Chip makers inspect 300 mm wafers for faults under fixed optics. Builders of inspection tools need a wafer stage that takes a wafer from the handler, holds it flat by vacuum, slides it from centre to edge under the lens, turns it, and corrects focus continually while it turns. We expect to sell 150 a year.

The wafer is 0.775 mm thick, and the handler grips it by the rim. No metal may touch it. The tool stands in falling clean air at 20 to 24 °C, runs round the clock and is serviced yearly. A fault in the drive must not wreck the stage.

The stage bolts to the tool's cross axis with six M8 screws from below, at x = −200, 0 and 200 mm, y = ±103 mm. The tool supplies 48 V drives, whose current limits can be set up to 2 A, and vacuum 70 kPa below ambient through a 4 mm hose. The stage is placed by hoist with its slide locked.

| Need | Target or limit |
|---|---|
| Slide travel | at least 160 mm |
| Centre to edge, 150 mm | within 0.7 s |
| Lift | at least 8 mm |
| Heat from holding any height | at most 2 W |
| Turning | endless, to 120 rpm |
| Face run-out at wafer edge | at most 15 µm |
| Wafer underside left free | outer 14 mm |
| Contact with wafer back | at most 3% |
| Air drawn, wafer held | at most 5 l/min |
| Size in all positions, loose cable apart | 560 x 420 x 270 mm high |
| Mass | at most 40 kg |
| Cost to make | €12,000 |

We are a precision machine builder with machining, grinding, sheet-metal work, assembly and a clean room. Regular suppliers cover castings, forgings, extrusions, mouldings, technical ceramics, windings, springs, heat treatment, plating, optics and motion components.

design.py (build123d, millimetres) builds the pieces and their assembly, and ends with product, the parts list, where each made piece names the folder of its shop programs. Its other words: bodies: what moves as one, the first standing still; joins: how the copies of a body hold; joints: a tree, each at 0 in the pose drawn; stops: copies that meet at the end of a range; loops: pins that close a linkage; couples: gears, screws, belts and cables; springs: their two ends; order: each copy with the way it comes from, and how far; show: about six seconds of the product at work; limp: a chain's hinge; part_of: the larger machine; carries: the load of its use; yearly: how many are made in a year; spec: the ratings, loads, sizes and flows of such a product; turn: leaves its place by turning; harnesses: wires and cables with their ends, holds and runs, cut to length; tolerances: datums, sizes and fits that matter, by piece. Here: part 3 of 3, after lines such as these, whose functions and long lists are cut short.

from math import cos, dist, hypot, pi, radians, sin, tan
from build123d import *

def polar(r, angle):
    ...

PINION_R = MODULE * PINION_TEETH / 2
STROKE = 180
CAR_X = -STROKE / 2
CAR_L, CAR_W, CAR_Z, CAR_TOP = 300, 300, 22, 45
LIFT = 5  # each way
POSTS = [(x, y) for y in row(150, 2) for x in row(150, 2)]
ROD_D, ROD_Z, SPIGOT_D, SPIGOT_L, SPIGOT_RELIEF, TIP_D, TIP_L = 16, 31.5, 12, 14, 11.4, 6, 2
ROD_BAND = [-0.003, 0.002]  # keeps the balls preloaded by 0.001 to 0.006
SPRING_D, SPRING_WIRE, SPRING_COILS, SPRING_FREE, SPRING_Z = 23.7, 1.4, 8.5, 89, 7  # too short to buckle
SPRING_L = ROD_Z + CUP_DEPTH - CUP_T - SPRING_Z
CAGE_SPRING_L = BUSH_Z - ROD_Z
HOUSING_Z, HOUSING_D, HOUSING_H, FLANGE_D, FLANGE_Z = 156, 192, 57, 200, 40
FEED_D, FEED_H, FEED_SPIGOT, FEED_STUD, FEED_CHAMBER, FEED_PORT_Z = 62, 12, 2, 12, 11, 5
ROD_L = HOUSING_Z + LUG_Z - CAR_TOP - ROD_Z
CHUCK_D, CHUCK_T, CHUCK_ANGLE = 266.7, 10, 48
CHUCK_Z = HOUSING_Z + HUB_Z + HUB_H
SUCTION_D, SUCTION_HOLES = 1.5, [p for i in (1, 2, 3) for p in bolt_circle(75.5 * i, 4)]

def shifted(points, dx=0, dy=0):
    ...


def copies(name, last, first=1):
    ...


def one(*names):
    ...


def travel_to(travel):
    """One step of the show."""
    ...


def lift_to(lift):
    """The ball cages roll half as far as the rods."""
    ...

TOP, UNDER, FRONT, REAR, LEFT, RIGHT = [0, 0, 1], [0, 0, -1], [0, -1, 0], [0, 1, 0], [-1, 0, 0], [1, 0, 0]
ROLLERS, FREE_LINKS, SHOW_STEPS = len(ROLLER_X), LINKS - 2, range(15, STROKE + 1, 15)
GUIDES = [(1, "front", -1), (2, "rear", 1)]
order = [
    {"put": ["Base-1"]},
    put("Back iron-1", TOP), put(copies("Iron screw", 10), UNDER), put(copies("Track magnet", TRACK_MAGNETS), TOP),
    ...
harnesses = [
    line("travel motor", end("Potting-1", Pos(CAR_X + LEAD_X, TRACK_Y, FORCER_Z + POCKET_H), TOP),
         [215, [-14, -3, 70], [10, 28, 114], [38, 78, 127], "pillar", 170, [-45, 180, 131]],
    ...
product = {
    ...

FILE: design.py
    "couples": [
        *[{"follows": f"{name} pinion", "drive": "travel", "ratio": 90 / pi / PINION_R, "between": [f"Pinion-{i}", f"Rack-{i + 2}"]}
          for i, name, _ in GUIDES],
        *[{"follows": f"{name} cage", "drive": f"{name} pinion", "ratio": pi * PINION_R / 180, "between": [f"Rack-{i}", f"Pinion-{i}"]}
          for i, name, _ in GUIDES]],
    "stops": [{"joint": "travel", "at": 0, "between": ["Bumper-1", "Base-1"]},
              {"joint": "travel", "at": STROKE, "between": ["Bumper-3", "Base-1"]},
              {"joint": "lift", "at": -LIFT, "between": ["Pole disc-1", "Lift buffer-1"]},
              {"joint": "lift", "at": LIFT, "between": ["Pole disc-2", "Lift buffer-2"]}],
    "springs": [{"copy": f"{name}-{i}", "from": [low, [CAR_X + x, y, CAR_TOP + z]], "to": [high, [CAR_X + x, y, CAR_TOP + z + length]]}
                for i, (x, y) in enumerate(POSTS, 1)
                for name, low, high, z, length in (("Lift spring", "carriage", "head", SPRING_Z, SPRING_L),
                                                   ("Cage spring", "head", f"ball cage {i}", ROD_Z, CAGE_SPRING_L))],
    "spec": {"wafer": 300, "rpm": 120, "volts": 48, "watts": 150, "range_c": [20, 24], "mbar": 300, "grams": 32000,
             "mates": [["Chuck-1", "wafer chuck 300", [CAR_X, 0, CHUCK_Z + CHUCK_T], TOP], ["Base-1", "M8"], ["Vacuum feed-1", "M5"]],
             "vacuum": one("Chuck", "Shaft", "Housing", "Vacuum feed"), "meets": ["clean air"],
             "wetted": [*one("Chuck", "Shaft", "Housing", "Vacuum feed", "Fitting"), *copies("Face seal", 2), *copies("Rim plug", 4)],
             "flows": [{"of": "air", "bar": -0.7, "bore": SUCTION_D, "out": [CAR_X + FEED_D / 2 + 12, 0, HOUSING_Z - FEED_H + FEED_PORT_Z],
                        "in": [*shifted([polar(SUCTION_HOLES[0][0], CHUCK_ANGLE)], CAR_X)[0], CHUCK_Z + CHUCK_T - 1]}],
             # The lift's load: springs less end rings, wafer, lines and guides
             "work": [{"drive": "travel", "by": "motor", "out": "travel", "travel": STROKE, "newtons": 40, "rated": 70},
                      {"drive": "lift", "by": "motor", "out": "lift", "travel": 2 * LIFT, "newtons": 6, "rated": 13},
                      {"drive": "turn", "by": "motor", "out": "turn", "travel": 360, "newtons": 1000, "rated": 4000}]},
    "tolerances": {"Guide rod": {"features": [{"at": [ROD_D / 2, 0, ROD_L / 2], "size": ROD_BAND}]}},
    "carries": [{"on": ["Chuck-1"], "newtons": 1.3}],
    "harnesses": harnesses,
    "order": order,
    "show": [lift_to(-LIFT), *[travel_to(x) for x in SHOW_STEPS],
             lift_to(LIFT), {"move": {"turn": 360}, "seconds": 1.8},
             lift_to(0), *[travel_to(STROKE - x) for x in SHOW_STEPS]],
}
